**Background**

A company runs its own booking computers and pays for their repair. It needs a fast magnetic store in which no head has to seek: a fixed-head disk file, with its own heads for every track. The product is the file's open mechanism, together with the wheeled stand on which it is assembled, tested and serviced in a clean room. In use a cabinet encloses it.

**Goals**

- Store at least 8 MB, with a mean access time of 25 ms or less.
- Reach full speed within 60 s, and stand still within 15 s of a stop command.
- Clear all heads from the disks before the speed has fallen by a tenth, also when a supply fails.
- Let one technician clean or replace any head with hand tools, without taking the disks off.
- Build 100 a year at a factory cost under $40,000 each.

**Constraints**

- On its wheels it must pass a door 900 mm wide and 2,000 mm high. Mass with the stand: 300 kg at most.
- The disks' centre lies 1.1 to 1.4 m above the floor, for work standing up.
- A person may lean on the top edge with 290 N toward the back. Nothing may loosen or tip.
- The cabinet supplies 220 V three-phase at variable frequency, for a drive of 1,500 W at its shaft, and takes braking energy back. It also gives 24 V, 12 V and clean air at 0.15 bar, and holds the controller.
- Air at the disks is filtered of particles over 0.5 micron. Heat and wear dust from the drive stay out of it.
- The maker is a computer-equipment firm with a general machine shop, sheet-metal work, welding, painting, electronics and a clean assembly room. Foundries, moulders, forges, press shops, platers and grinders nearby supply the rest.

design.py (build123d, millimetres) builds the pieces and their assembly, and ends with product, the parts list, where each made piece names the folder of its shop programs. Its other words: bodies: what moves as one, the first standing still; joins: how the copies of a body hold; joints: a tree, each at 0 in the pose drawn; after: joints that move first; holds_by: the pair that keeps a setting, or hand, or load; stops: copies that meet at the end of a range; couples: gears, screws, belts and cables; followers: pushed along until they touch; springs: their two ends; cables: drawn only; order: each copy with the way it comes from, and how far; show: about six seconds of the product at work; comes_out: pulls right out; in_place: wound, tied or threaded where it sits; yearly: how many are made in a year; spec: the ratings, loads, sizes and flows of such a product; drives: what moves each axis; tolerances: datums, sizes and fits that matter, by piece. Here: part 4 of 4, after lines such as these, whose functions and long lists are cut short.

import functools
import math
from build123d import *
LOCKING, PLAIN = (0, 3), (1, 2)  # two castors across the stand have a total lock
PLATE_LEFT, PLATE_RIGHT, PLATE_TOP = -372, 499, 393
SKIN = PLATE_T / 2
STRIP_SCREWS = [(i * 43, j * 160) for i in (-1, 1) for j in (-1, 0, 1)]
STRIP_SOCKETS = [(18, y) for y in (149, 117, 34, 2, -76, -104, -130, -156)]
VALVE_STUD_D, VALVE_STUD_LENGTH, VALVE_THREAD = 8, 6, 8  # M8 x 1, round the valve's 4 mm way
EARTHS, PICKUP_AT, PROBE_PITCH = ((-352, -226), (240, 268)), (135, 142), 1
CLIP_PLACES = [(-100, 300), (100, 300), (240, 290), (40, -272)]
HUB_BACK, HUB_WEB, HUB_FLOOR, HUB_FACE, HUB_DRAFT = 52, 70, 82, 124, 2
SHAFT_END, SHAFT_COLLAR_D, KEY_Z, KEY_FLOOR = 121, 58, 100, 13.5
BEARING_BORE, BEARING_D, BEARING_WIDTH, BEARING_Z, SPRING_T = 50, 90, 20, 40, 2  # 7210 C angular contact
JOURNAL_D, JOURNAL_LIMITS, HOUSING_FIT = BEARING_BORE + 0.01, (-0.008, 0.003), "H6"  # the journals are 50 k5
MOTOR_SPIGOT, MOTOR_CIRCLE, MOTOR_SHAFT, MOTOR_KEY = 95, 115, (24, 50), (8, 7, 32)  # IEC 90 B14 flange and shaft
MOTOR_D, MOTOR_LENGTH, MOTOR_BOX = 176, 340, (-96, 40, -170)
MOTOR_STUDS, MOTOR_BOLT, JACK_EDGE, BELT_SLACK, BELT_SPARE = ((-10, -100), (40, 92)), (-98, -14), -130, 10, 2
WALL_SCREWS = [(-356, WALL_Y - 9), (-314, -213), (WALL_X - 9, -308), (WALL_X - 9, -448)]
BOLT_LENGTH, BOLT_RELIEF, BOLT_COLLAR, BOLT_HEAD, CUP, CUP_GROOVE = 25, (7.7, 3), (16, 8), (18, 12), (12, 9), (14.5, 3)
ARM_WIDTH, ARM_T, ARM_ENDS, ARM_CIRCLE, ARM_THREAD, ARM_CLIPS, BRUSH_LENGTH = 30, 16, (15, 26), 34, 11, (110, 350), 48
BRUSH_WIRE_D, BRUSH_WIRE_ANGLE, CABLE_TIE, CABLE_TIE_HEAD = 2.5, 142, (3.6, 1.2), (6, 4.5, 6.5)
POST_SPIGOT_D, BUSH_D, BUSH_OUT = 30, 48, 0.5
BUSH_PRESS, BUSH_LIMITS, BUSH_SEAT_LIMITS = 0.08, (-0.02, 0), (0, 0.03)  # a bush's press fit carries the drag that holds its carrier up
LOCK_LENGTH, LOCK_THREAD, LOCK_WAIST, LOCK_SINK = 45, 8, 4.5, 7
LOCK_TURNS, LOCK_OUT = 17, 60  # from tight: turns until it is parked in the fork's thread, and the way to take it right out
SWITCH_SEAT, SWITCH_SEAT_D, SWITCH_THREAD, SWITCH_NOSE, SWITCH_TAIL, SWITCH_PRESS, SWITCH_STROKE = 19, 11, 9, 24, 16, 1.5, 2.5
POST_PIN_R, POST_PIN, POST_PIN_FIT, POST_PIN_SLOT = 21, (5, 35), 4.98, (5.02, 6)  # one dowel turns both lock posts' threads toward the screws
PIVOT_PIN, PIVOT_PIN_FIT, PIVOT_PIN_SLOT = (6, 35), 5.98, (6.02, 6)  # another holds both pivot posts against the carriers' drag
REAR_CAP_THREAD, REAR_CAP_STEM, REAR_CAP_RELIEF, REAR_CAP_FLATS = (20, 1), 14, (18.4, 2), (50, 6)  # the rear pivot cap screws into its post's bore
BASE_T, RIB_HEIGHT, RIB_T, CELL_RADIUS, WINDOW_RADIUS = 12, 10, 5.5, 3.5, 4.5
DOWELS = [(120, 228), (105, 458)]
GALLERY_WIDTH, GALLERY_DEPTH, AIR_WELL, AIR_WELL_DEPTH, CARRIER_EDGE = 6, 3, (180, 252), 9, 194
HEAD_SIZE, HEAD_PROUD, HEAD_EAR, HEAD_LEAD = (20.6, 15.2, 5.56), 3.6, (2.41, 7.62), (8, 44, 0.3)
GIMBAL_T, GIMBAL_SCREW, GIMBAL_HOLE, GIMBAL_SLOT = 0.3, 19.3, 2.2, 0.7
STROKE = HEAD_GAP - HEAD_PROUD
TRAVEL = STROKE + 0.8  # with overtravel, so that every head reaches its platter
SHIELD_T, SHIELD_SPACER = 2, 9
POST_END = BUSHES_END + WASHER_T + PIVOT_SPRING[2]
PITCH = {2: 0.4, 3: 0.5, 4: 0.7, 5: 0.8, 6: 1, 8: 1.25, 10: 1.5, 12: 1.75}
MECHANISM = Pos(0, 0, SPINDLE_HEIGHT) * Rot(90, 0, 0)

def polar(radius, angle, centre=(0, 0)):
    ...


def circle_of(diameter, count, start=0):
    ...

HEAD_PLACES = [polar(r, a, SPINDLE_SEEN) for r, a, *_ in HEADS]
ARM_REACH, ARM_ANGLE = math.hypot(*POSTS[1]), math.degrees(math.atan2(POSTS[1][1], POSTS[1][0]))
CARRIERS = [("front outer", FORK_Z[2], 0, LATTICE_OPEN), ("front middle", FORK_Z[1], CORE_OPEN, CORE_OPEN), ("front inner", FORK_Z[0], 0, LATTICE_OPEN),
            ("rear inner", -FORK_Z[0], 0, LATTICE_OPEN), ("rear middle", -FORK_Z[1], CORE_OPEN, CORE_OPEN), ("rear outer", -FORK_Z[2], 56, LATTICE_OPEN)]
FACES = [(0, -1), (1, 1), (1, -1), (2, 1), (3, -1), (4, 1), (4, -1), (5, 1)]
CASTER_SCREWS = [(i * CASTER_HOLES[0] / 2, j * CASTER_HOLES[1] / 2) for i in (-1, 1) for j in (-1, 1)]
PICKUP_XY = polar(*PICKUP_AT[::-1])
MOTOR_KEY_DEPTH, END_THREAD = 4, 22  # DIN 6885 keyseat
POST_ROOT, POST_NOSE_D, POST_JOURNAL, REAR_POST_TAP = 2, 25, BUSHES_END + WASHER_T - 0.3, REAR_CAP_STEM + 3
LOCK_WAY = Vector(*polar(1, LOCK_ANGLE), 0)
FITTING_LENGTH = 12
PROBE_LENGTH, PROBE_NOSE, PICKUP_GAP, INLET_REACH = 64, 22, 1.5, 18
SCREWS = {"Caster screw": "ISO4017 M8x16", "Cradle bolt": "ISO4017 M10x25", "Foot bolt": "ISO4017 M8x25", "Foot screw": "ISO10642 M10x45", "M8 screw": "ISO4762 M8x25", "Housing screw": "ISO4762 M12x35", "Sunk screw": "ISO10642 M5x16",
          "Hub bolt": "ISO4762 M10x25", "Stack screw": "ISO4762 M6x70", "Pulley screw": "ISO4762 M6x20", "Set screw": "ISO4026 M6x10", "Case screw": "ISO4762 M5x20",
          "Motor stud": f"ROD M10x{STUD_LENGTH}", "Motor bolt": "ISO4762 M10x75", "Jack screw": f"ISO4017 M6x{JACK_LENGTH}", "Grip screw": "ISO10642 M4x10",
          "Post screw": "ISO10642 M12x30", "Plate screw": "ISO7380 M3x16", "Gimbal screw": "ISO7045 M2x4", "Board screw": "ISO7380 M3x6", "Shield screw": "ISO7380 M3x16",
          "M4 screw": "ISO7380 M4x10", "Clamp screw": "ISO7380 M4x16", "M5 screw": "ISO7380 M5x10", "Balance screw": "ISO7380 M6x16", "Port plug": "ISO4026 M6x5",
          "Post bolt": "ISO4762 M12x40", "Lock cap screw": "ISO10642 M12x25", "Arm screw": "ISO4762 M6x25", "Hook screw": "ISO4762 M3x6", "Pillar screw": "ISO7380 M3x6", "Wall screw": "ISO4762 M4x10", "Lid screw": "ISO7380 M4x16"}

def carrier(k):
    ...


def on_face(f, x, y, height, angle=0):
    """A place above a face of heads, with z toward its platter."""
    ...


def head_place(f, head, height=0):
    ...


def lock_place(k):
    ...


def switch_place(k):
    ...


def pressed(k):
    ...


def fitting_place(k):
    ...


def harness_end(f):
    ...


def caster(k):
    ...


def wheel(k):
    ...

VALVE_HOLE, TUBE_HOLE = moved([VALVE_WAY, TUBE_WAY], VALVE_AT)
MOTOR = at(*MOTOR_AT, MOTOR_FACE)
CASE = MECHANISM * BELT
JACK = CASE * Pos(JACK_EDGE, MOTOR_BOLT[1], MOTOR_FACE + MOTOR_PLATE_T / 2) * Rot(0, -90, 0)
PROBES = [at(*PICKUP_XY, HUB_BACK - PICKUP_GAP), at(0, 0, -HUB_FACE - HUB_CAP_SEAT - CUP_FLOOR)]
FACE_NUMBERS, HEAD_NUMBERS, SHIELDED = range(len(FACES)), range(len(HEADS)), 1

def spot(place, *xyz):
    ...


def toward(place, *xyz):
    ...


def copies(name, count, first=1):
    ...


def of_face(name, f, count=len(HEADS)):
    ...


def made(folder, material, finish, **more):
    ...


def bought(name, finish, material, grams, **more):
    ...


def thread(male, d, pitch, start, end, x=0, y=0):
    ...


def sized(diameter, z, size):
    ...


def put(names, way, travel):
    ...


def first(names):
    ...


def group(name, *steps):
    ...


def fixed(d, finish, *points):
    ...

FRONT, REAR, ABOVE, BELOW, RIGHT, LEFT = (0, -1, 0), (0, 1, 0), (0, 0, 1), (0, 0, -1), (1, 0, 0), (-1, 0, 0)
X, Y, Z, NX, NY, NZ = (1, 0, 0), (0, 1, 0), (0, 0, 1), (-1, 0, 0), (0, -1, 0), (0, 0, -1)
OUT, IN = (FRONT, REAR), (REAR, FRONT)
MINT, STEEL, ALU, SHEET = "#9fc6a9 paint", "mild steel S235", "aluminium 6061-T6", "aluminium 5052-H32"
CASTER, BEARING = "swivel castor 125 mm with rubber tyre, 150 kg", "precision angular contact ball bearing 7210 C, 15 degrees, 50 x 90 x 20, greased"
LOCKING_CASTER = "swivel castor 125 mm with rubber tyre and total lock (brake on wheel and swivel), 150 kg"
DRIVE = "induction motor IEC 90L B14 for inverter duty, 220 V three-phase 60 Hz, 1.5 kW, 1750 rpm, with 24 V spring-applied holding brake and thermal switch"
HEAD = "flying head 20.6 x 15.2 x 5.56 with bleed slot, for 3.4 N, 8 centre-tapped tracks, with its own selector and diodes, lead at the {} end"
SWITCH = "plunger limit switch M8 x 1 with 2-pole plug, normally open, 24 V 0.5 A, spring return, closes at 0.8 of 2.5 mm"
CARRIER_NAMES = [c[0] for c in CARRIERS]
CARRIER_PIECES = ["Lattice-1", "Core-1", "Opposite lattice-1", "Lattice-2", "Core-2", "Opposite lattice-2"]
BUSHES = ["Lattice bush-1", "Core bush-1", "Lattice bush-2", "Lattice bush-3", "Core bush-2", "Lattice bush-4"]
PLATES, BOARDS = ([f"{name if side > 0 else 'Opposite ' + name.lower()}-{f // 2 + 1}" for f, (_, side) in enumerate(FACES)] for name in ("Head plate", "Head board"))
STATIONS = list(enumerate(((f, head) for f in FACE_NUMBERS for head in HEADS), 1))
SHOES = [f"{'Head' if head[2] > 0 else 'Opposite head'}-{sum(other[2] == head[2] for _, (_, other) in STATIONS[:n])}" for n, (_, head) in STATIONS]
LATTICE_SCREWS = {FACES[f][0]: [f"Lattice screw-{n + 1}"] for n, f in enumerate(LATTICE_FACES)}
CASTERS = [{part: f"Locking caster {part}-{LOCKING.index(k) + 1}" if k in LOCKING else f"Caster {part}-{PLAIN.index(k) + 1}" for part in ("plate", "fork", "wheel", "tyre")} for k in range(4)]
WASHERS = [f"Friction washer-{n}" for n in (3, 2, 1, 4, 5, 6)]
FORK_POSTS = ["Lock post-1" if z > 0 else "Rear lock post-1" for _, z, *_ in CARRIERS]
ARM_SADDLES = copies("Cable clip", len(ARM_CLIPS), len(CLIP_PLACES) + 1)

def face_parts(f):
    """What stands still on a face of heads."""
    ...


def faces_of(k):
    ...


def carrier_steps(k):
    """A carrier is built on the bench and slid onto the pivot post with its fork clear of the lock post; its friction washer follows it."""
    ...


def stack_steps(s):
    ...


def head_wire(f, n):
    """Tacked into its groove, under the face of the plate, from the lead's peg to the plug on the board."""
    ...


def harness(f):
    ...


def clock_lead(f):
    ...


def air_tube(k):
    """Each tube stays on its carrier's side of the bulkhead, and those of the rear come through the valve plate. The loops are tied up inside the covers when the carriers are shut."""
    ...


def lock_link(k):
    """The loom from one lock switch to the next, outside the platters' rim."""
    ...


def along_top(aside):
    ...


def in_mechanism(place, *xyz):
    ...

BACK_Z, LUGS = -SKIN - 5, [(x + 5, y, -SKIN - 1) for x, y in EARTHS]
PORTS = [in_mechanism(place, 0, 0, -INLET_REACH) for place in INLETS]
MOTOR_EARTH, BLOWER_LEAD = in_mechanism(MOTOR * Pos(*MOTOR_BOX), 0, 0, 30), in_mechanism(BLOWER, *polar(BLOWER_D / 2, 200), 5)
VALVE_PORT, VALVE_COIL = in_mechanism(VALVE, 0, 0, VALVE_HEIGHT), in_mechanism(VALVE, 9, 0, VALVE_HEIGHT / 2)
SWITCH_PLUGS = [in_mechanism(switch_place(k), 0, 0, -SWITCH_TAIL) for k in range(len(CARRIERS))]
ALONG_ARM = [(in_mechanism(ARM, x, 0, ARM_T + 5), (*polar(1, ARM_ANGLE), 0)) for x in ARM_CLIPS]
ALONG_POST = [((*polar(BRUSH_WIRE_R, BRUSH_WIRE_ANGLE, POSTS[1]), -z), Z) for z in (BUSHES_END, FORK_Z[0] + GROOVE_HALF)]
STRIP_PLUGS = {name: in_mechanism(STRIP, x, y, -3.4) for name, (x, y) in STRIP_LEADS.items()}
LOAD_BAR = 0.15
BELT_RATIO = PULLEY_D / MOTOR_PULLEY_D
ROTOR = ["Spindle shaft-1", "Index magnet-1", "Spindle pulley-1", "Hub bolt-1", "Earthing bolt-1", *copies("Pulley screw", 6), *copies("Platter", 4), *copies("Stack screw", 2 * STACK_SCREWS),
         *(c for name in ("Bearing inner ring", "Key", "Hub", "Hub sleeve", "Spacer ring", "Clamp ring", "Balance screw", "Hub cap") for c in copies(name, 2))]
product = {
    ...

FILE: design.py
    "pieces": {
        "Leg": made("leg", STEEL, MINT), "Top rail": made("top_rail", STEEL, MINT), "Long tie": made("long_tie", STEEL, MINT), "Cross tie": made("cross_tie", STEEL, MINT),
        "Foot plate": made("foot_plate", STEEL, MINT), "Cradle rail": made("cradle_rail", STEEL, MINT), "Bulkhead foot": made("bulkhead_foot", STEEL, MINT),
        "Bulkhead": made("bulkhead", ALU, "#dedcc3 paint", threads=[thread(False, 12, PROBE_PITCH, SKIN, -SKIN, *PICKUP_XY)]), "Edge bar": made("edge_bar", ALU, "aluminium"), "Edge seal": made("edge_seal", "rubber EPDM", "black rubber"),
        "Top bracket": made("top_bracket", ALU, "aluminium"), "Clamp pad": made("clamp_pad", "rubber EPDM", "black rubber"), "Clamp bar": made("clamp_bar", ALU, "aluminium"), "Clamp grip": made("clamp_grip", ALU, "aluminium"),
        "Filter gasket": made("filter_gasket", "foam", "black rubber"), "Filter frame": made("filter_frame", SHEET, "aluminium"), "Air duct": made("air_duct", SHEET, "aluminium"), "Valve plate": made("valve_plate", SHEET, "black paint"),
        "Blower hood": made("blower_hood", "PA12", "dark grey plastic"), "Manifold": made("manifold", ALU, "black anodised aluminium"), "Inlet bracket": made("inlet_bracket", SHEET, "aluminium"), "Connector strip": made("connector_strip", "FR4", "#3f2416 plastic"),
        "Spindle housing": made("spindle_housing", "cast iron", "dark grey paint"), "Spindle shaft": made("spindle_shaft", "alloy steel 42CrMo4", "steel", threads=[thread(False, 10, PITCH[10], way * SHAFT_END, way * (SHAFT_END - END_THREAD)) for way in (-1, 1)]),
        "Bearing cap": made("bearing_cap", ALU, "aluminium"),
        "Hub": made("hub", "aluminium A356", "#55555c paint", inside="black paint"), "Hub cap": made("hub_cap", ALU, "aluminium"), "Platter": made("platter", ALU, "#91866a nickel"),
        "Hub sleeve": made("hub_sleeve", "steel C45", "steel"), "Spacer ring": made("spacer_ring", ALU, "aluminium"), "Clamp ring": made("clamp_ring", ALU, "aluminium"), "Spindle pulley": made("spindle_pulley", ALU, "aluminium"),
        "Motor pulley": made("motor_pulley", ALU, "aluminium"), "Motor plate": made("motor_plate", STEEL, "zinc steel"), "Belt case": made("belt_case", "aluminium A356", "dark grey paint"),
        "Belt lid": made("belt_lid", SHEET, "aluminium"), "Lid gasket": made("lid_gasket", "foam", "black rubber"), "Motor wall": made("motor_wall", SHEET, "dark grey paint"), "Wall foot": made("wall_foot", SHEET, "dark grey paint"),
        "Brush arm": made("brush_arm", ALU, "aluminium", threads=[thread(False, 12, PROBE_PITCH, ARM_T, 0)]),
        "Earthing bolt": made("earthing_bolt", "alloy steel 42CrMo4", "nickel", threads=[thread(True, 10, PITCH[10], -BOLT_RELIEF[1], -BOLT_LENGTH)]),
        "Post": made("post", "steel C45", "nickel"), "Lock post": made("lock_post", "steel C45", "nickel"), "Rear lock post": made("rear_lock_post", "steel C45", "nickel"),
        "Rear post": made("rear_post", "steel C45", "nickel", threads=[thread(False, *REAR_CAP_THREAD, POST_END, POST_END - REAR_POST_TAP)]),
        "Rear pivot cap": made("rear_pivot_cap", "stainless steel 303", "stainless steel", threads=[thread(True, *REAR_CAP_THREAD, -REAR_CAP_RELIEF[1], -REAR_CAP_STEM)]),
        "Friction washer": made("friction_washer", "stainless steel 420", "stainless steel"),
        "Pivot cap": made("pivot_cap", "stainless steel 303", "stainless steel"), "Lock cap": made("lock_cap", "stainless steel 303", "stainless steel"),
        "Lattice bush": made("lattice_bush", "phosphor bronze", "bronze"), "Core bush": made("core_bush", "phosphor bronze", "bronze"),
        "Lattice": made("lattice", ALU, "aluminium"), "Opposite lattice": made("opposite_lattice", ALU, "aluminium"), "Core": made("core", ALU, "#5a5660 anodised aluminium"),
        "Head plate": made("head_plate", ALU, "#45414a anodised aluminium"), "Opposite head plate": made("opposite_head_plate", ALU, "#45414a anodised aluminium"),
        "Diaphragm": made("diaphragm", "rubber NBR", "black rubber"), "Plunger": made("plunger", "stainless steel 303", "stainless steel"), "Gimbal": made("gimbal", "phosphor bronze", "blackened bronze", flexible=True),
        "Head board": made("head_board", "FR4", "#6b3f1c plastic"), "Opposite head board": made("opposite_head_board", "FR4", "#6b3f1c plastic"),
        "Lower shield": made("lower_shield", SHEET, "aluminium"), "Upper shield": made("upper_shield", SHEET, "#8c8888 anodised aluminium"),
        "Head": bought(HEAD.format("trailing"), "#e6dfd0 plastic", "ceramic", 6), "Opposite head": bought(HEAD.format("leading"), "#e6dfd0 plastic", "ceramic", 6),
        "Head lead": bought("head lead, 8 ways: 0.08 mm film formed to a slack loop, stiffener with peg, screened 1.6 mm cable and keyed plug", "#e6dfd0 plastic", "PET", 0.8, flexible=True),
        "Head socket": bought("keyed side-entry board socket with latch, 8 poles at 1.25 mm, drawn with the lead's plug in it", "white plastic", "PA6", 0.5),
        "Caster plate": bought(CASTER, "zinc steel", "steel", 350), "Caster fork": bought(CASTER, "zinc steel", "steel", 400),
        "Caster wheel": bought(CASTER, "aluminium", "aluminium", 290), "Caster tyre": bought(CASTER, "black rubber", "rubber", 280),
        "Locking caster plate": bought(LOCKING_CASTER, "zinc steel", "steel", 350), "Locking caster fork": bought(LOCKING_CASTER, "zinc steel", "steel", 520),
        "Locking caster wheel": bought(LOCKING_CASTER, "aluminium", "aluminium", 290), "Locking caster tyre": bought(LOCKING_CASTER, "black rubber", "rubber", 280),
        "Motor": bought(DRIVE, "#5d6a72 paint", "aluminium", 20000, threads=[*(thread(False, 8, 1.25, 0, -16, x, y) for x, y in circle_of(MOTOR_CIRCLE, 4, 45)),
                                                                             {"male": False, "d": 20, "pitch": 1.5, "from": list(MOTOR_BOX), "to": spot(Pos(*MOTOR_BOX), 0, -INLET_REACH - 2, 0)}]),
        "Motor rotor": bought(DRIVE, "steel", "steel", 900),
        "Belt": bought("flat belt 20 x 2 x 1320, polyester core, finger splice fused in place, 500 N at 1%", "black rubber", "rubber", 65),
        "Bearing inner ring": bought(BEARING, "steel", "steel", 230), "Bearing outer ring": bought(BEARING, "steel", "steel", 240),
        "Wave spring": bought("wave spring washer for a 90 mm bearing, 500 N at 2 mm, 4 mm free", "blackened steel", "spring steel", 8), "Key": bought("parallel key DIN 6885 A 8 x 7 x 28", "steel", "steel", 12),
        "Pivot spring": bought("disc spring DIN 2093 B 50, 50 x 25.4 x 2, 5250 N at 2.2 mm, 3.4 mm free", "blackened steel", "spring steel", 23),
        "Blower": bought("centrifugal blower 97 x 33, 12 V 6 W", "black plastic", "PBT-GF30", 180), "Filter": bought("pleated absolute filter 42 x 102 x 15, 0.3 micron", "#77757a plastic", "PP", 20),
        "Loading valve": bought("direct-acting solenoid valve 3/2, normally vented, 4 mm way to exhaust, 0 to 0.3 bar, M8 x 1 stud, 12 V 2 W", "nickel", "brass", 55,
                                threads=[thread(True, VALVE_STUD_D, PROBE_PITCH, 0, -VALVE_STUD_LENGTH)]),
        "Air fitting": bought("barb fitting M5 for 4 mm tube", "nickel", "brass", 3, threads=[thread(True, 5, 0.8, 0, -4)]),
        "Index pickup": bought("Hall pickup M12 x 1, 64 long, 12 V, open collector", "nickel", "brass", 40, threads=[thread(True, 12, PROBE_PITCH, -PROBE_NOSE, -PROBE_LENGTH)]),
        "Earthing brush": bought("earthing brush M12 x 1, 48 long, with a 5 mm silver-graphite tip, sprung 3 mm with 2 N as fitted", "brass", "brass", 35, threads=[thread(True, 12, PROBE_PITCH, -PROBE_NOSE, -BRUSH_LENGTH)]),
        "Lock screw": bought("captive socket cap screw DIN 7964 M6 x 45, thread 8 long", "blackened steel", "steel", 9, threads=[thread(True, 6, PITCH[6], LOCK_THREAD - LOCK_LENGTH, -LOCK_LENGTH)]),
        "Lock switch": bought(SWITCH, "stainless steel", "steel", 14, threads=[thread(True, 8, PROBE_PITCH, 0, SWITCH_THREAD)]), "Switch pin": bought(SWITCH, "stainless steel", "steel", 1),
        "Power inlet": bought("keyed circular plug for an M20 gland hole, 8 poles with earth, 400 V 16 A", "nickel", "brass", 60, threads=[thread(True, 20, 1.5, 0, -INLET_REACH)]),
        "Signal inlet": bought("circular panel plug M20, 8 poles, 60 V 3 A", "nickel", "brass", 60, threads=[thread(True, 20, 1.5, 0, -INLET_REACH)]),
        "Air inlet": bought("bulkhead air coupling M12 x 1 for 4 mm tube", "nickel", "brass", 25, threads=[thread(True, 12, PROBE_PITCH, 0, -INLET_REACH)]),
        "Inlet nut": bought("panel nut M20 x 1.5", "nickel", "brass", 6, threads=[thread(False, 20, 1.5, 0, 4)]), "Earth lug": bought("ring terminal M5", "brass", "brass", 0.5),
        "Cable clip": bought("self-adhesive cable saddle", "white plastic", "PA6", 1), "Shield spacer": bought("spacer 6 x 3.2 x 9", "aluminium", "aluminium", 0.5),
        "Cable tie": bought("cable tie 3.6 x 250", "white plastic", "PA6", 1),
        "Shield pillar": bought("nylon spacer 6 x 9, tapped M3", "white plastic", "PA6", 0.2, threads=[thread(False, 3, PITCH[3], SHIELD_SPACER, 0)]),
        "Harness header": bought("keyed side-entry wire-to-board connector, 14 poles at 2 mm, with its plug and strain-relief hood", "white plastic", "PA6", 9),
        "Lead header": bought("keyed side-entry wire-to-board connector, 3 poles at 2 mm, with its plug and strain-relief hood", "white plastic", "PA6", 4),
        "Lead socket": bought("keyed side-entry board socket, 3 poles at 2.5 mm", "white plastic", "PA6", 2), "Harness plug": bought("keyed cable plug, 14 poles, with hood", "#e6dfd0 plastic", "PA6", 14), "Lead plug": bought("keyed cable plug, 3 poles at 2.5 mm, with hood", "nickel", "zinc", 12),
        "Index magnet": {"bought": "MAGNET 6x3"}, "Dowel": {"bought": "ISO2338 4x16"}, "Post pin": {"bought": "ISO2338 {}x{}".format(*POST_PIN)}, "Thin nut": {"bought": "ISO4035 M12x1"}, "Motor washer": {"bought": "ISO7089 M10"}, "Motor nut": {"bought": "ISO4032 M10"},
        "Pivot pin": {"bought": "ISO2338 {}x{}".format(*PIVOT_PIN)}, "Jack nut": {"bought": "ISO4032 M6"}, "Foot washer": {"bought": "ISO7089 M8"}, "Thumb screw": bought("knurled thumb screw DIN 464 M5 x 16", "stainless steel", "steel", 15, threads=[thread(True, 5, 0.8, 0, -16)]),
        "Caster washer": {"bought": "ISO7089 M8"}, "Grommet": bought("open grommet for a 16 mm hole in 2 mm sheet, bore 12", "black rubber", "rubber", 1),
        "Tube grommet": bought("open grommet for a 25 mm hole in 2 mm sheet, bore 21", "black rubber", "rubber", 2),
        # Screws on the rotor, the drive, the foot and the carriers have a nylon locking patch, and the port plug a sealing one
        **{name: {"bought": size} for name, size in SCREWS.items()},
        "Stack screw": {"bought": SCREWS["Stack screw"], "finish": "blackened steel"}, "Post screw": {"bought": SCREWS["Post screw"], "finish": "stainless steel"},
        "Lattice screw": {"bought": SCREWS["M5 screw"], "finish": "stainless steel"},
    },
    "tolerances": {
        "Spindle shaft": {"features": [sized(JOURNAL_D, way * (BEARING_Z + BEARING_WIDTH / 2), JOURNAL_LIMITS) for way in (-1, 1)]},
        "Spindle housing": {"features": [sized(BEARING_D, 0, HOUSING_FIT)]},
        **{name: {"features": [sized(BUSH_D, 0, BUSH_SEAT_LIMITS)]} for name in ("Lattice", "Opposite lattice", "Core")},
        **{name: {"features": [sized(BUSH_D + BUSH_PRESS, BASE_T, BUSH_LIMITS)]} for name in ("Lattice bush", "Core bush")},
    },
    # The harness plugs hang free on their cables, and the gimbals, head leads and diaphragms flex; each is listed with its carrier
    "bodies": {
        "frame": ["Bulkhead-1"], "rotor": ROTOR, "motor rotor": ["Motor rotor-1", "Motor pulley-1", "Set screw-1"],
        **{name: [CARRIER_PIECES[k], BUSHES[k], f"Air fitting-{k + 1}", f"Hook screw-{k + 1}", *LATTICE_SCREWS.get(k, []), *(c for f in faces_of(k) for c in face_parts(f))] for k, name in enumerate(CARRIER_NAMES)},
        **{f"{name} lock": [f"Lock screw-{k + 1}"] for k, name in enumerate(CARRIER_NAMES)}, **{f"{name} switch": [f"Switch pin-{k + 1}"] for k, name in enumerate(CARRIER_NAMES)},
        **{f"head {n}": [f"Plunger-{n}", SHOES[n - 1]] for n, _ in STATIONS},
        **{f"fork {k}": [parts["fork"]] for k, parts in enumerate(CASTERS, 1)}, **{f"wheel {k}": [parts["wheel"], parts["tyre"]] for k, parts in enumerate(CASTERS, 1)},
    },
    "joins": [
        # MIG fillet welds; those on the foot plates stop short of the caster's threads
        *([f"Leg-{k + 1}", other, "weld"] for k in range(4) for other in (f"Top rail-{k // 2 + 1}", f"Long tie-{k // 2 + 1}", f"Foot plate-{k + 1}")),
        *([f"{a}-{i}", f"{b}-{j}", "weld"] for a, b in (("Cross tie", "Long tie"), ("Cradle rail", "Top rail")) for i in (1, 2) for j in (1, 2)),
        ["Edge seal-1", "Bulkhead-1", "glue"], ["Edge seal-2", "Bulkhead-1", "glue"], ["Edge seal-3", "Edge bar-1", "glue"], ["Index magnet-1", "Hub-1", "glue"],
        *([clip, "Bulkhead-1", "glue"] for clip in copies("Cable clip", len(CLIP_PLACES))), *([inner, "Spindle shaft-1", "press"] for inner in copies("Bearing inner ring", 2)),
        *([bush, piece, "press"] for bush, piece in zip(BUSHES, CARRIER_PIECES)), *([pin, CARRIER_PIECES[FACES[f][0]], "press"] for f in FACE_NUMBERS for pin in of_face("Dowel", f, len(DOWELS))),
        *([part, BOARDS[f], "solder"] for f in FACE_NUMBERS for part in (f"Harness header-{f + 1}", f"Lead header-{f + 1}", *of_face("Head socket", f))),
        *([lead, PLATES[f], "glue"] for f in FACE_NUMBERS for lead in of_face("Head lead", f)), *([f"Hub sleeve-{s}", f"Hub-{s}", "press"] for s in (1, 2)),
        ["Motor wall-1", "Wall foot-1", "weld"], ["Post pin-1", "Bulkhead-1", "press"], ["Pivot pin-1", "Bulkhead-1", "press"], *([clip, "Brush arm-1", "glue"] for clip in ARM_SADDLES),
        *([band, "Rear lock post-1", "tie"] for band in copies("Cable tie", 2)),
        *([socket, "Connector strip-1", "solder"] for socket in copies("Lead socket", len(STRIP_SOCKETS))),
    ],
    "joints": [
        {"name": "spindle", "type": "hinge", "on": "frame", "moves": "rotor", "at": spot(MECHANISM), "axis": FRONT},
        {"name": "motor", "type": "hinge", "on": "frame", "moves": "motor rotor", "at": spot(MOTOR), "axis": FRONT},
        # Each bush turns between two faces that are fast to the post, so no carrier drags its neighbour. Under 5250 N the drag is 36 N m dry and 24 N m greasy;
        # the weight's moment is 22 N m at most. Greasy, that leaves only 2 N m, too little to hold a carrier safely: the drag must still be raised.
        *({"name": f"{name} swing", "type": "hinge", "on": "frame", "moves": name, "at": spot(carrier(k)), "axis": REAR, "range": [-angle, most - angle],
           "holds_by": [WASHERS[k], BUSHES[k]] if angle else [f"Lock screw-{k + 1}", FORK_POSTS[k]],
           **({} if angle else {"after": {f"{name} lock.turn": 360 * LOCK_TURNS}})} for k, (name, _, angle, most) in enumerate(CARRIERS)),
        # On an open carrier the lock screw runs in the fork's thread. On a shut one it turns and slides in the fork, and the post's thread leads it.
        *({"name": f"{name} lock", "on": name, "moves": f"{name} lock", "at": spot(lock_place(k)), "axis": toward(lock_place(k)), "comes_out": True,
           **({"type": "screw", "pitch": PITCH[6], "range": [-360 * LOCK_TURNS, 360 * (LOCK_OUT / PITCH[6] - LOCK_TURNS)]} if angle else {"type": "turn-slide", "range": [0, LOCK_OUT]})}
          for k, (name, _, angle, _) in enumerate(CARRIERS)),
        *({"name": f"{name} switch", "type": "slide", "on": "frame", "moves": f"{name} switch", "at": spot(switch_place(k), 0, 0, SWITCH_NOSE), "axis": toward(switch_place(k), *NZ),
           "range": [-pressed(k), SWITCH_STROKE - pressed(k)]} for k, name in enumerate(CARRIER_NAMES)),
        # Heads travel to the platter where their carrier is shut, and to the floor of their bores where it is open.
        # Each head also pitches and rolls a degree on its plunger's tip
        *({"name": f"load {n}", "type": "slide", "on": CARRIER_NAMES[FACES[f][0]], "moves": f"head {n}", "at": spot(head_place(f, head)), "axis": OUT[FACES[f][1] < 0],
           "range": [0, TRAVEL if CARRIERS[FACES[f][0]][2] else STROKE], "holds_by": "load"} for n, (f, head) in STATIONS),
        *({"name": f"swivel {k + 1}", "type": "hinge", "on": "frame", "moves": f"fork {k + 1}", "at": spot(caster(k), 0, 0, -12), "axis": ABOVE,
           **({"holds_by": [CASTERS[k]["plate"], CASTERS[k]["fork"]]} if k in LOCKING else {})} for k in range(4)),
        *({"name": f"roll {k + 1}", "type": "hinge", "on": f"fork {k + 1}", "moves": f"wheel {k + 1}", "at": spot(wheel(k)), "axis": toward(wheel(k)),
           **({"holds_by": [CASTERS[k]["fork"], CASTERS[k]["wheel"]]} if k in LOCKING else {})} for k in range(4)),
    ],
    "stops": [stop for k, (name, _, angle, most) in enumerate(CARRIERS) for stop in ({"joint": f"{name} swing", "at": -angle, "between": [CARRIER_PIECES[k], FORK_POSTS[k]]},
                                                                                     {"joint": f"{name} swing", "at": most - angle, "between": [CARRIER_PIECES[k], "Cradle rail-2"]})],
    "followers": [{"joint": f"{name} switch", "between": [f"Switch pin-{k + 1}", f"Lock screw-{k + 1}"], "toward": -1} for k, name in enumerate(CARRIER_NAMES)],
    "couples": [{"follows": "motor", "drive": "spindle", "between": ["Motor pulley-1", "Spindle pulley-1"], "belt": "Belt-1"},
                *({"follows": f"{name} lock.slide", "drive": f"{name} lock.turn", "ratio": PITCH[6] / 360, "between": [FORK_POSTS[k], f"Lock screw-{k + 1}"]} for k, (name, _, angle, _) in enumerate(CARRIERS) if not angle)],
    "springs": [{"copy": f"Gimbal-{n}", "from": [CARRIER_NAMES[FACES[f][0]], spot(head_place(f, head), GIMBAL_SCREW, 0, GIMBAL_T)], "to": [f"head {n}", spot(head_place(f, head), -HEAD_SIZE[0] / 2 - HEAD_EAR[0] / 2, 0, 0)]}
                for n, (f, head) in STATIONS],
    "drives": [{"joint": "spindle", "by": ["Motor-1", "Motor rotor-1"], "rated": round(8.18 * BELT_RATIO, 1), "peak": round(19 * BELT_RATIO, 1), "speed": 1750 * 6 / BELT_RATIO, "brake": True}],

    # The controller, its supplies, the inverter, the contactor and the stop button stand in the cabinet, and reach the file through its inlets and harness plugs.
    # 220 V three-phase, 6 A (14 A at peak torque): breaker, contactor, 2.2 kW inverter with a braking resistor (2 kW for 12 s), power inlet in the motor's terminal box.
    # The rotor has 1.73 kg m2 and 21 kJ. The inverter takes it up to 1500 rpm and down again in 40 s: 6.8 N m and 2.7 of windage, the rated 9.5.
    # 24 V, 1.3 A, buffered for a coast-down: power inlet, holding brake. It closes only under 100 rpm, on less than 100 J. The inlet's other poles carry the thermal switch and earth.
    # An earth wire joins the motor's case to a screw of its own in the bulkhead, and the brush's wire has another.
    # 12 V, 0.7 A: cabinet supply, signal inlet, signal cable, connector strip with its 1 A fuse. From there: blower (0.5 A), index pickup, and the loading valve (0.17 A).
    # On the strip no lead fits another's socket: the blower's plug has two ways, a clock lead's three, the locks' four, the valve's five, the pickup's six and the signal cable's eight.
    # The valve's current passes the six lock switches in series, by a two-core loom, and then its transistor: no head can be loaded unless every carrier is shut and its screw home.
    # 12 V, 0.15 A a board: cabinet supply, fused, harness plug, harness, head board. Each head has 5 V and ground, a select line, three lines that pick one of its eight tracks,
    # and the two ends of that track's centre-tapped coil, which go to the board's write driver and differential preamplifier.
    # Twelve heads a face hold data; the thirteenth only reads the clock, which the factory writes. In all 768 tracks of 100 kbit, 9.6 MB, at 2.5 Mbit/s.
    # Clock leads: from each head board to a socket of the connector strip, those of the rear faces through its slot; they hang unplugged while the carriers are being fitted.
    # Air, 0.15 bar: cabinet regulator, air inlet, loading valve, manifold, six tubes, galleries. Of 6 N on a piston, diaphragm and gimbal leave 3.4 N on the head.
    # The long feed tube throttles the loading, so the heads land at under 5 mm/s. Vented, they are back within 0.5 s.
    # The controller opens the valve only when the index pulses show full speed, and vents it again unless all eight faces read their clock.
    # The stop button, the thermal switch and the switch of the cabinet's cover each drop the valve's line, so the heads lift; the inverter stops the rotor in 12 s, and the contactor opens.
    # Clean air: the blower draws from the rear platters' room and presses through the filter into the front one; the two ducts lead it back. The motor and its brake stand outside that circuit, behind their wall.
    "cables": [
        *(head_wire(f, n) for f in FACE_NUMBERS for n in HEAD_NUMBERS), *map(harness, FACE_NUMBERS), *map(clock_lead, FACE_NUMBERS), *map(air_tube, range(len(CARRIERS))),
        fixed(3, "green plastic", (MOTOR_EARTH, Y), ((-340, -222, -110), (0.2, 0.1, 1)), ((EARTHS[0][0] + 22, EARTHS[0][1], -30), Z), (LUGS[0], (-1, 0, 0.2))),
        fixed(BRUSH_WIRE_D, "green plastic", (in_mechanism(PROBES[1], 0, 0, -BRUSH_LENGTH), (*polar(1, ARM_ANGLE), -0.4)), *ALONG_ARM, ((288, 237, -POST_END - ARM_T - 2), (0.1, 1, 0.3)),
              *ALONG_POST, ((276, 268, -26), (-1, 0.3, 0.6)), (LUGS[1], (-1, 0, 0.2))),
        *map(lock_link, range(len(CARRIERS) - 1)),
        fixed(2, "black rubber", (SWITCH_PLUGS[3], tuple(-LOCK_WAY)), ((267, 256, -33), (0, 1, 0.7)), ((296, 270, BACK_Z), X), ((366, 241, BACK_Z), (1, -1, 0)), ((388, 130, BACK_Z), NY), (STRIP_PLUGS["locks"], NY)),
        fixed(6, "dark grey plastic", (PORTS[0], NY), *along_top(0), ((380, 250, BACK_Z), (1, -1, 0)), ((408, 180, BACK_Z), NY), (STRIP_PLUGS["inlet"], NY)),
        fixed(3, "black rubber", ((*PICKUP_XY, HUB_BACK - PICKUP_GAP - PROBE_LENGTH), NZ), ((-120, 140, -22), (-0.5, 1, 0.3)), ((-135, 260, BACK_Z), Y), *along_top(-5.5), ((372, 244, BACK_Z), (1, -1, 0)),
              ((394, 130, BACK_Z), NY), (STRIP_PLUGS["pickup"], NY)),
        fixed(3, "black rubber", (STRIP_PLUGS["blower"], NY), ((392, -120, BACK_Z), (-0.5, -1, 0)), ((340, -220, BACK_Z), (-1, -1, 0)), ((*CLIP_PLACES[3], BACK_Z), NX), (BLOWER_LEAD, (-1, -0.3, 0))),
        fixed(3, "black rubber", (STRIP_PLUGS["valve"], NY), ((440, -225, BACK_Z - 2), (0.3, -1, 0)), ((VALVE_HOLE[0] - 4, VALVE_HOLE[1], -SKIN), (0, -0.7, 1)), (VALVE_COIL, NX)),
        fixed(4, "black rubber", (PORTS[1], NY), *along_top(5.5), ((450, 262, BACK_Z), (1, -1, 0)), ((484, 180, BACK_Z), NY), ((484, -200, BACK_Z), NY), ((VALVE_HOLE[0] + 2, VALVE_HOLE[1], -SKIN), (-0.5, -0.2, 1)),
              ((436, -246, 0), NX), (VALVE_PORT, NY)),
    ],
    "order": [
        group("front frame", first("Top rail-1"), put(copies("Leg", 2), BELOW, 120), put("Long tie-1", BELOW, 80)),
        group("rear frame", first("Top rail-2"), put(copies("Leg", 2, 3), BELOW, 120), put("Long tie-2", BELOW, 80)),
        first("@front frame"), put(copies("Cross tie", 2), REAR, 60), put("@rear frame", REAR, 60), put(copies("Foot plate", 4), BELOW, 20), put(copies("Cradle rail", 2), ABOVE, 30),
        *(put(list(parts.values()), BELOW, 20) for parts in CASTERS),
        *({"put": [f"{name}-{4 * k + n + 1}"], "path": [[0, 0, -drop], [math.copysign(90, x), 0, 0] if k in LOCKING else [0, math.copysign(90, y), 0]]}
          for name, drop in (("Caster washer", 1), ("Caster screw", 16.5)) for k in range(4) for n, (x, y) in enumerate(CASTER_SCREWS)),
        put("Bulkhead foot-1", ABOVE, 20), put(copies("Foot washer", 2), BELOW, 10), put(copies("Foot bolt", 2), BELOW, 30), put("Bulkhead-1", ABOVE, 100), put(copies("Foot screw", 2), FRONT, 50), put("Cradle bolt-1", BELOW, 30),
        put("Edge bar-1", RIGHT, 20), put([*copies("Sunk screw", 4), "Thumb screw-1"], RIGHT, 25), put("Edge seal-1", FRONT, 20), put("Edge seal-2", REAR, 20), put("Edge seal-3", RIGHT, 20),
        group("spindle", first("Spindle shaft-1"), *(put([f"Bearing inner ring-{s + 1}", f"Bearing outer ring-{s + 1}"], OUT[s], 90) for s in range(2)), put("Spindle housing-1", FRONT, 200), put("Wave spring-1", REAR, 70),
              *(step for s in range(2) for step in (put(f"Bearing cap-{s + 1}", OUT[s], 70), put(copies("Sunk screw", 6, 5 + 6 * s), OUT[s], 25)))),
        put("@spindle", FRONT, 160), put(copies("Housing screw", 6), FRONT, 45),
        put(["Post pin-1", "Pivot pin-1"], FRONT, 35), put(["Post-1", "Lock post-1"], FRONT, 20), put(["Rear post-1", "Rear lock post-1"], REAR, 35), put(copies("Post bolt", 2), REAR, 190),
        *(put([f"Lock switch-{k + 1}", f"Switch pin-{k + 1}"], toward(switch_place(k), *NZ), 45) for k in range(len(CARRIERS))),
        put("Filter gasket-1", FRONT, 30), put(["Top bracket-1", "Filter-1", "Air duct-1"], FRONT, 30), put("Filter frame-1", FRONT, 20), put(copies("Clamp screw", 2) + copies("M4 screw", 4), FRONT, 25),
        group("clamp", first("Clamp bar-1"), put(copies("Clamp grip", 2), ABOVE, 10), put(copies("Grip screw", 2), BELOW, 15)), put("Clamp pad-1", ABOVE, 20), put("@clamp", ABOVE, 20), put(copies("Clamp screw", 2, 3), ABOVE, 25),
        put("Air duct-2", REAR, 30), put(copies("M4 screw", 2, 5), REAR, 25), put("Blower-1", REAR, 40), put("Blower hood-1", REAR, 40), put(copies("M4 screw", 4, 13), REAR, 50),
        group("valve", first("Manifold-1"), put("Port plug-1", RIGHT, 10), put(copies("Air fitting", 6, 7), BELOW, 10), put("Loading valve-1", ABOVE, 10), put("Valve plate-1", REAR, 10), put(copies("M4 screw", 2, 11), REAR, 15), put(["Grommet-1", "Tube grommet-1"], REAR, 10)),
        group("strip", first("Connector strip-1"), put(copies("Lead socket", len(STRIP_SOCKETS)), FRONT, 15)),
        *(put(name, REAR, 40) for name in ("@valve", "@strip", "Inlet bracket-1")), put([*copies("Earth lug", 2), *copies("Cable clip", len(CLIP_PLACES))], REAR, 20),
        put(copies("M4 screw", 4, 7) + copies("Board screw", len(STRIP_SCREWS)) + copies("M5 screw", 4), REAR, 60),
        put(["Signal inlet-1", "Air inlet-1"], ABOVE, 25), put(["Inlet nut-1", "Thin nut-1"], BELOW, 25),
        put("Index pickup-1", FRONT, 45), put("Thin nut-2", FRONT, 45),
        put(copies("Motor stud", 2), REAR, 30), put("Belt case-1", REAR, 130), put(copies("Case screw", 4), REAR, 45),
        group("wall", first("Wall foot-1"), put("Motor wall-1", REAR, 10)), put("@wall", REAR, 40), put(copies("Wall screw", len(WALL_SCREWS)), REAR, 160),
        *carrier_steps(2), *carrier_steps(3), *stack_steps(0), *stack_steps(1),
        # The open belt is fed in at the window, and the case's wall leads it round the spindle's pulley; its ends are fused outside the motor's mouth. A new one goes in the same way, with both stacks in place.
        # With the lid off, it is guided onto the motor's pulley, and its tracking and gauge marks are watched while the jack screw stretches it by 1%.
        {"put": ["Belt-1"], "in_place": "threaded"},
        group("drive", first(["Motor-1", "Motor rotor-1"]), put("Power inlet-1", ABOVE, 25), put("Motor plate-1", FRONT, 60), put(copies("M8 screw", 4), FRONT, 50), put("Motor pulley-1", FRONT, 50), put("Set screw-1", RIGHT, 50)),
        {"put": ["@drive"], "path": [[round(v * BELT_SLACK, 2) for v in toward(CASE, *X)], [0, 100, 0]]}, put(copies("Motor washer", 3), REAR, 360), put([*copies("Motor nut", 2), "Motor bolt-1"], REAR, 440),
        group("jack", first("Jack screw-1"), put("Jack nut-1", toward(JACK, *NZ), 35)), put("@jack", toward(JACK), 35),
        put("Lid gasket-1", LEFT, 20), put("Belt lid-1", LEFT, 20), put(copies("Lid screw", 2), LEFT, 25),
        *carrier_steps(1), *carrier_steps(4), *carrier_steps(0), *carrier_steps(5),
        *(put(name, FRONT, 40) for name in ("Pivot spring-1", "Pivot cap-1", "Post screw-1")), *(put(name, REAR, 40) for name in ("Pivot spring-2", "Rear pivot cap-1")), put("Lock cap-1", FRONT, 20), put("Lock cap screw-1", FRONT, 40),
        group("arm", first("Brush arm-1"), put(ARM_SADDLES, REAR, 20)), put("@arm", REAR, 30), put(copies("Arm screw", 2), REAR, 30), put("Earthing brush-1", REAR, 45), put("Thin nut-3", REAR, 20),
        {"put": copies("Cable tie", 2), "in_place": "tied"},
        *(put(f"Harness plug-{f + 1}", toward(harness_end(f), *X), 20) for f in FACE_NUMBERS), put(copies("Lead plug", len(FACES)), BELOW, 20),
    ],
    "show": [
        {"move": {f"{name} lock.turn": 360 * LOCK_TURNS for name, _, angle, _ in CARRIERS if not angle}, "seconds": 0.4},
        {"move": {"front outer swing": 65, "front inner swing": 40, "rear inner swing": 25}, "seconds": 1.2},
        {"move": {f"{name} swing": -angle for name, _, angle, _ in CARRIERS}, "seconds": 1.8},
        {"move": dict((f"{name} lock", -360 * LOCK_TURNS) if angle else (f"{name} lock.turn", 0) for name, _, angle, _ in CARRIERS), "seconds": 0.4},
        {"move": {"spindle": 270}, "seconds": 1},
        {"move": {"spindle": 1080, **{f"load {n}": STROKE for n, _ in STATIONS}}, "seconds": 1.6, "steady": True},
    ],
    "spec": {"grams": 258000, "volts": 220, "watts": 1500,
             "loads": [{"on": "Bulkhead-1", "newtons": 290, "way": REAR, "at": spot(MECHANISM, 0, PLATE_TOP - 10, SKIN)}],
             "flows": [{"of": "air", "bar": LOAD_BAR, "in": spot(fitting_place(k), 0, 0, FITTING_LENGTH - 1), "bore": 1.5,
                        "out": spot(on_face(faces_of(k)[0], *HEAD_PLACES[0], -GALLERY_DEPTH / 2))} for k in range(len(CARRIERS))]},
}
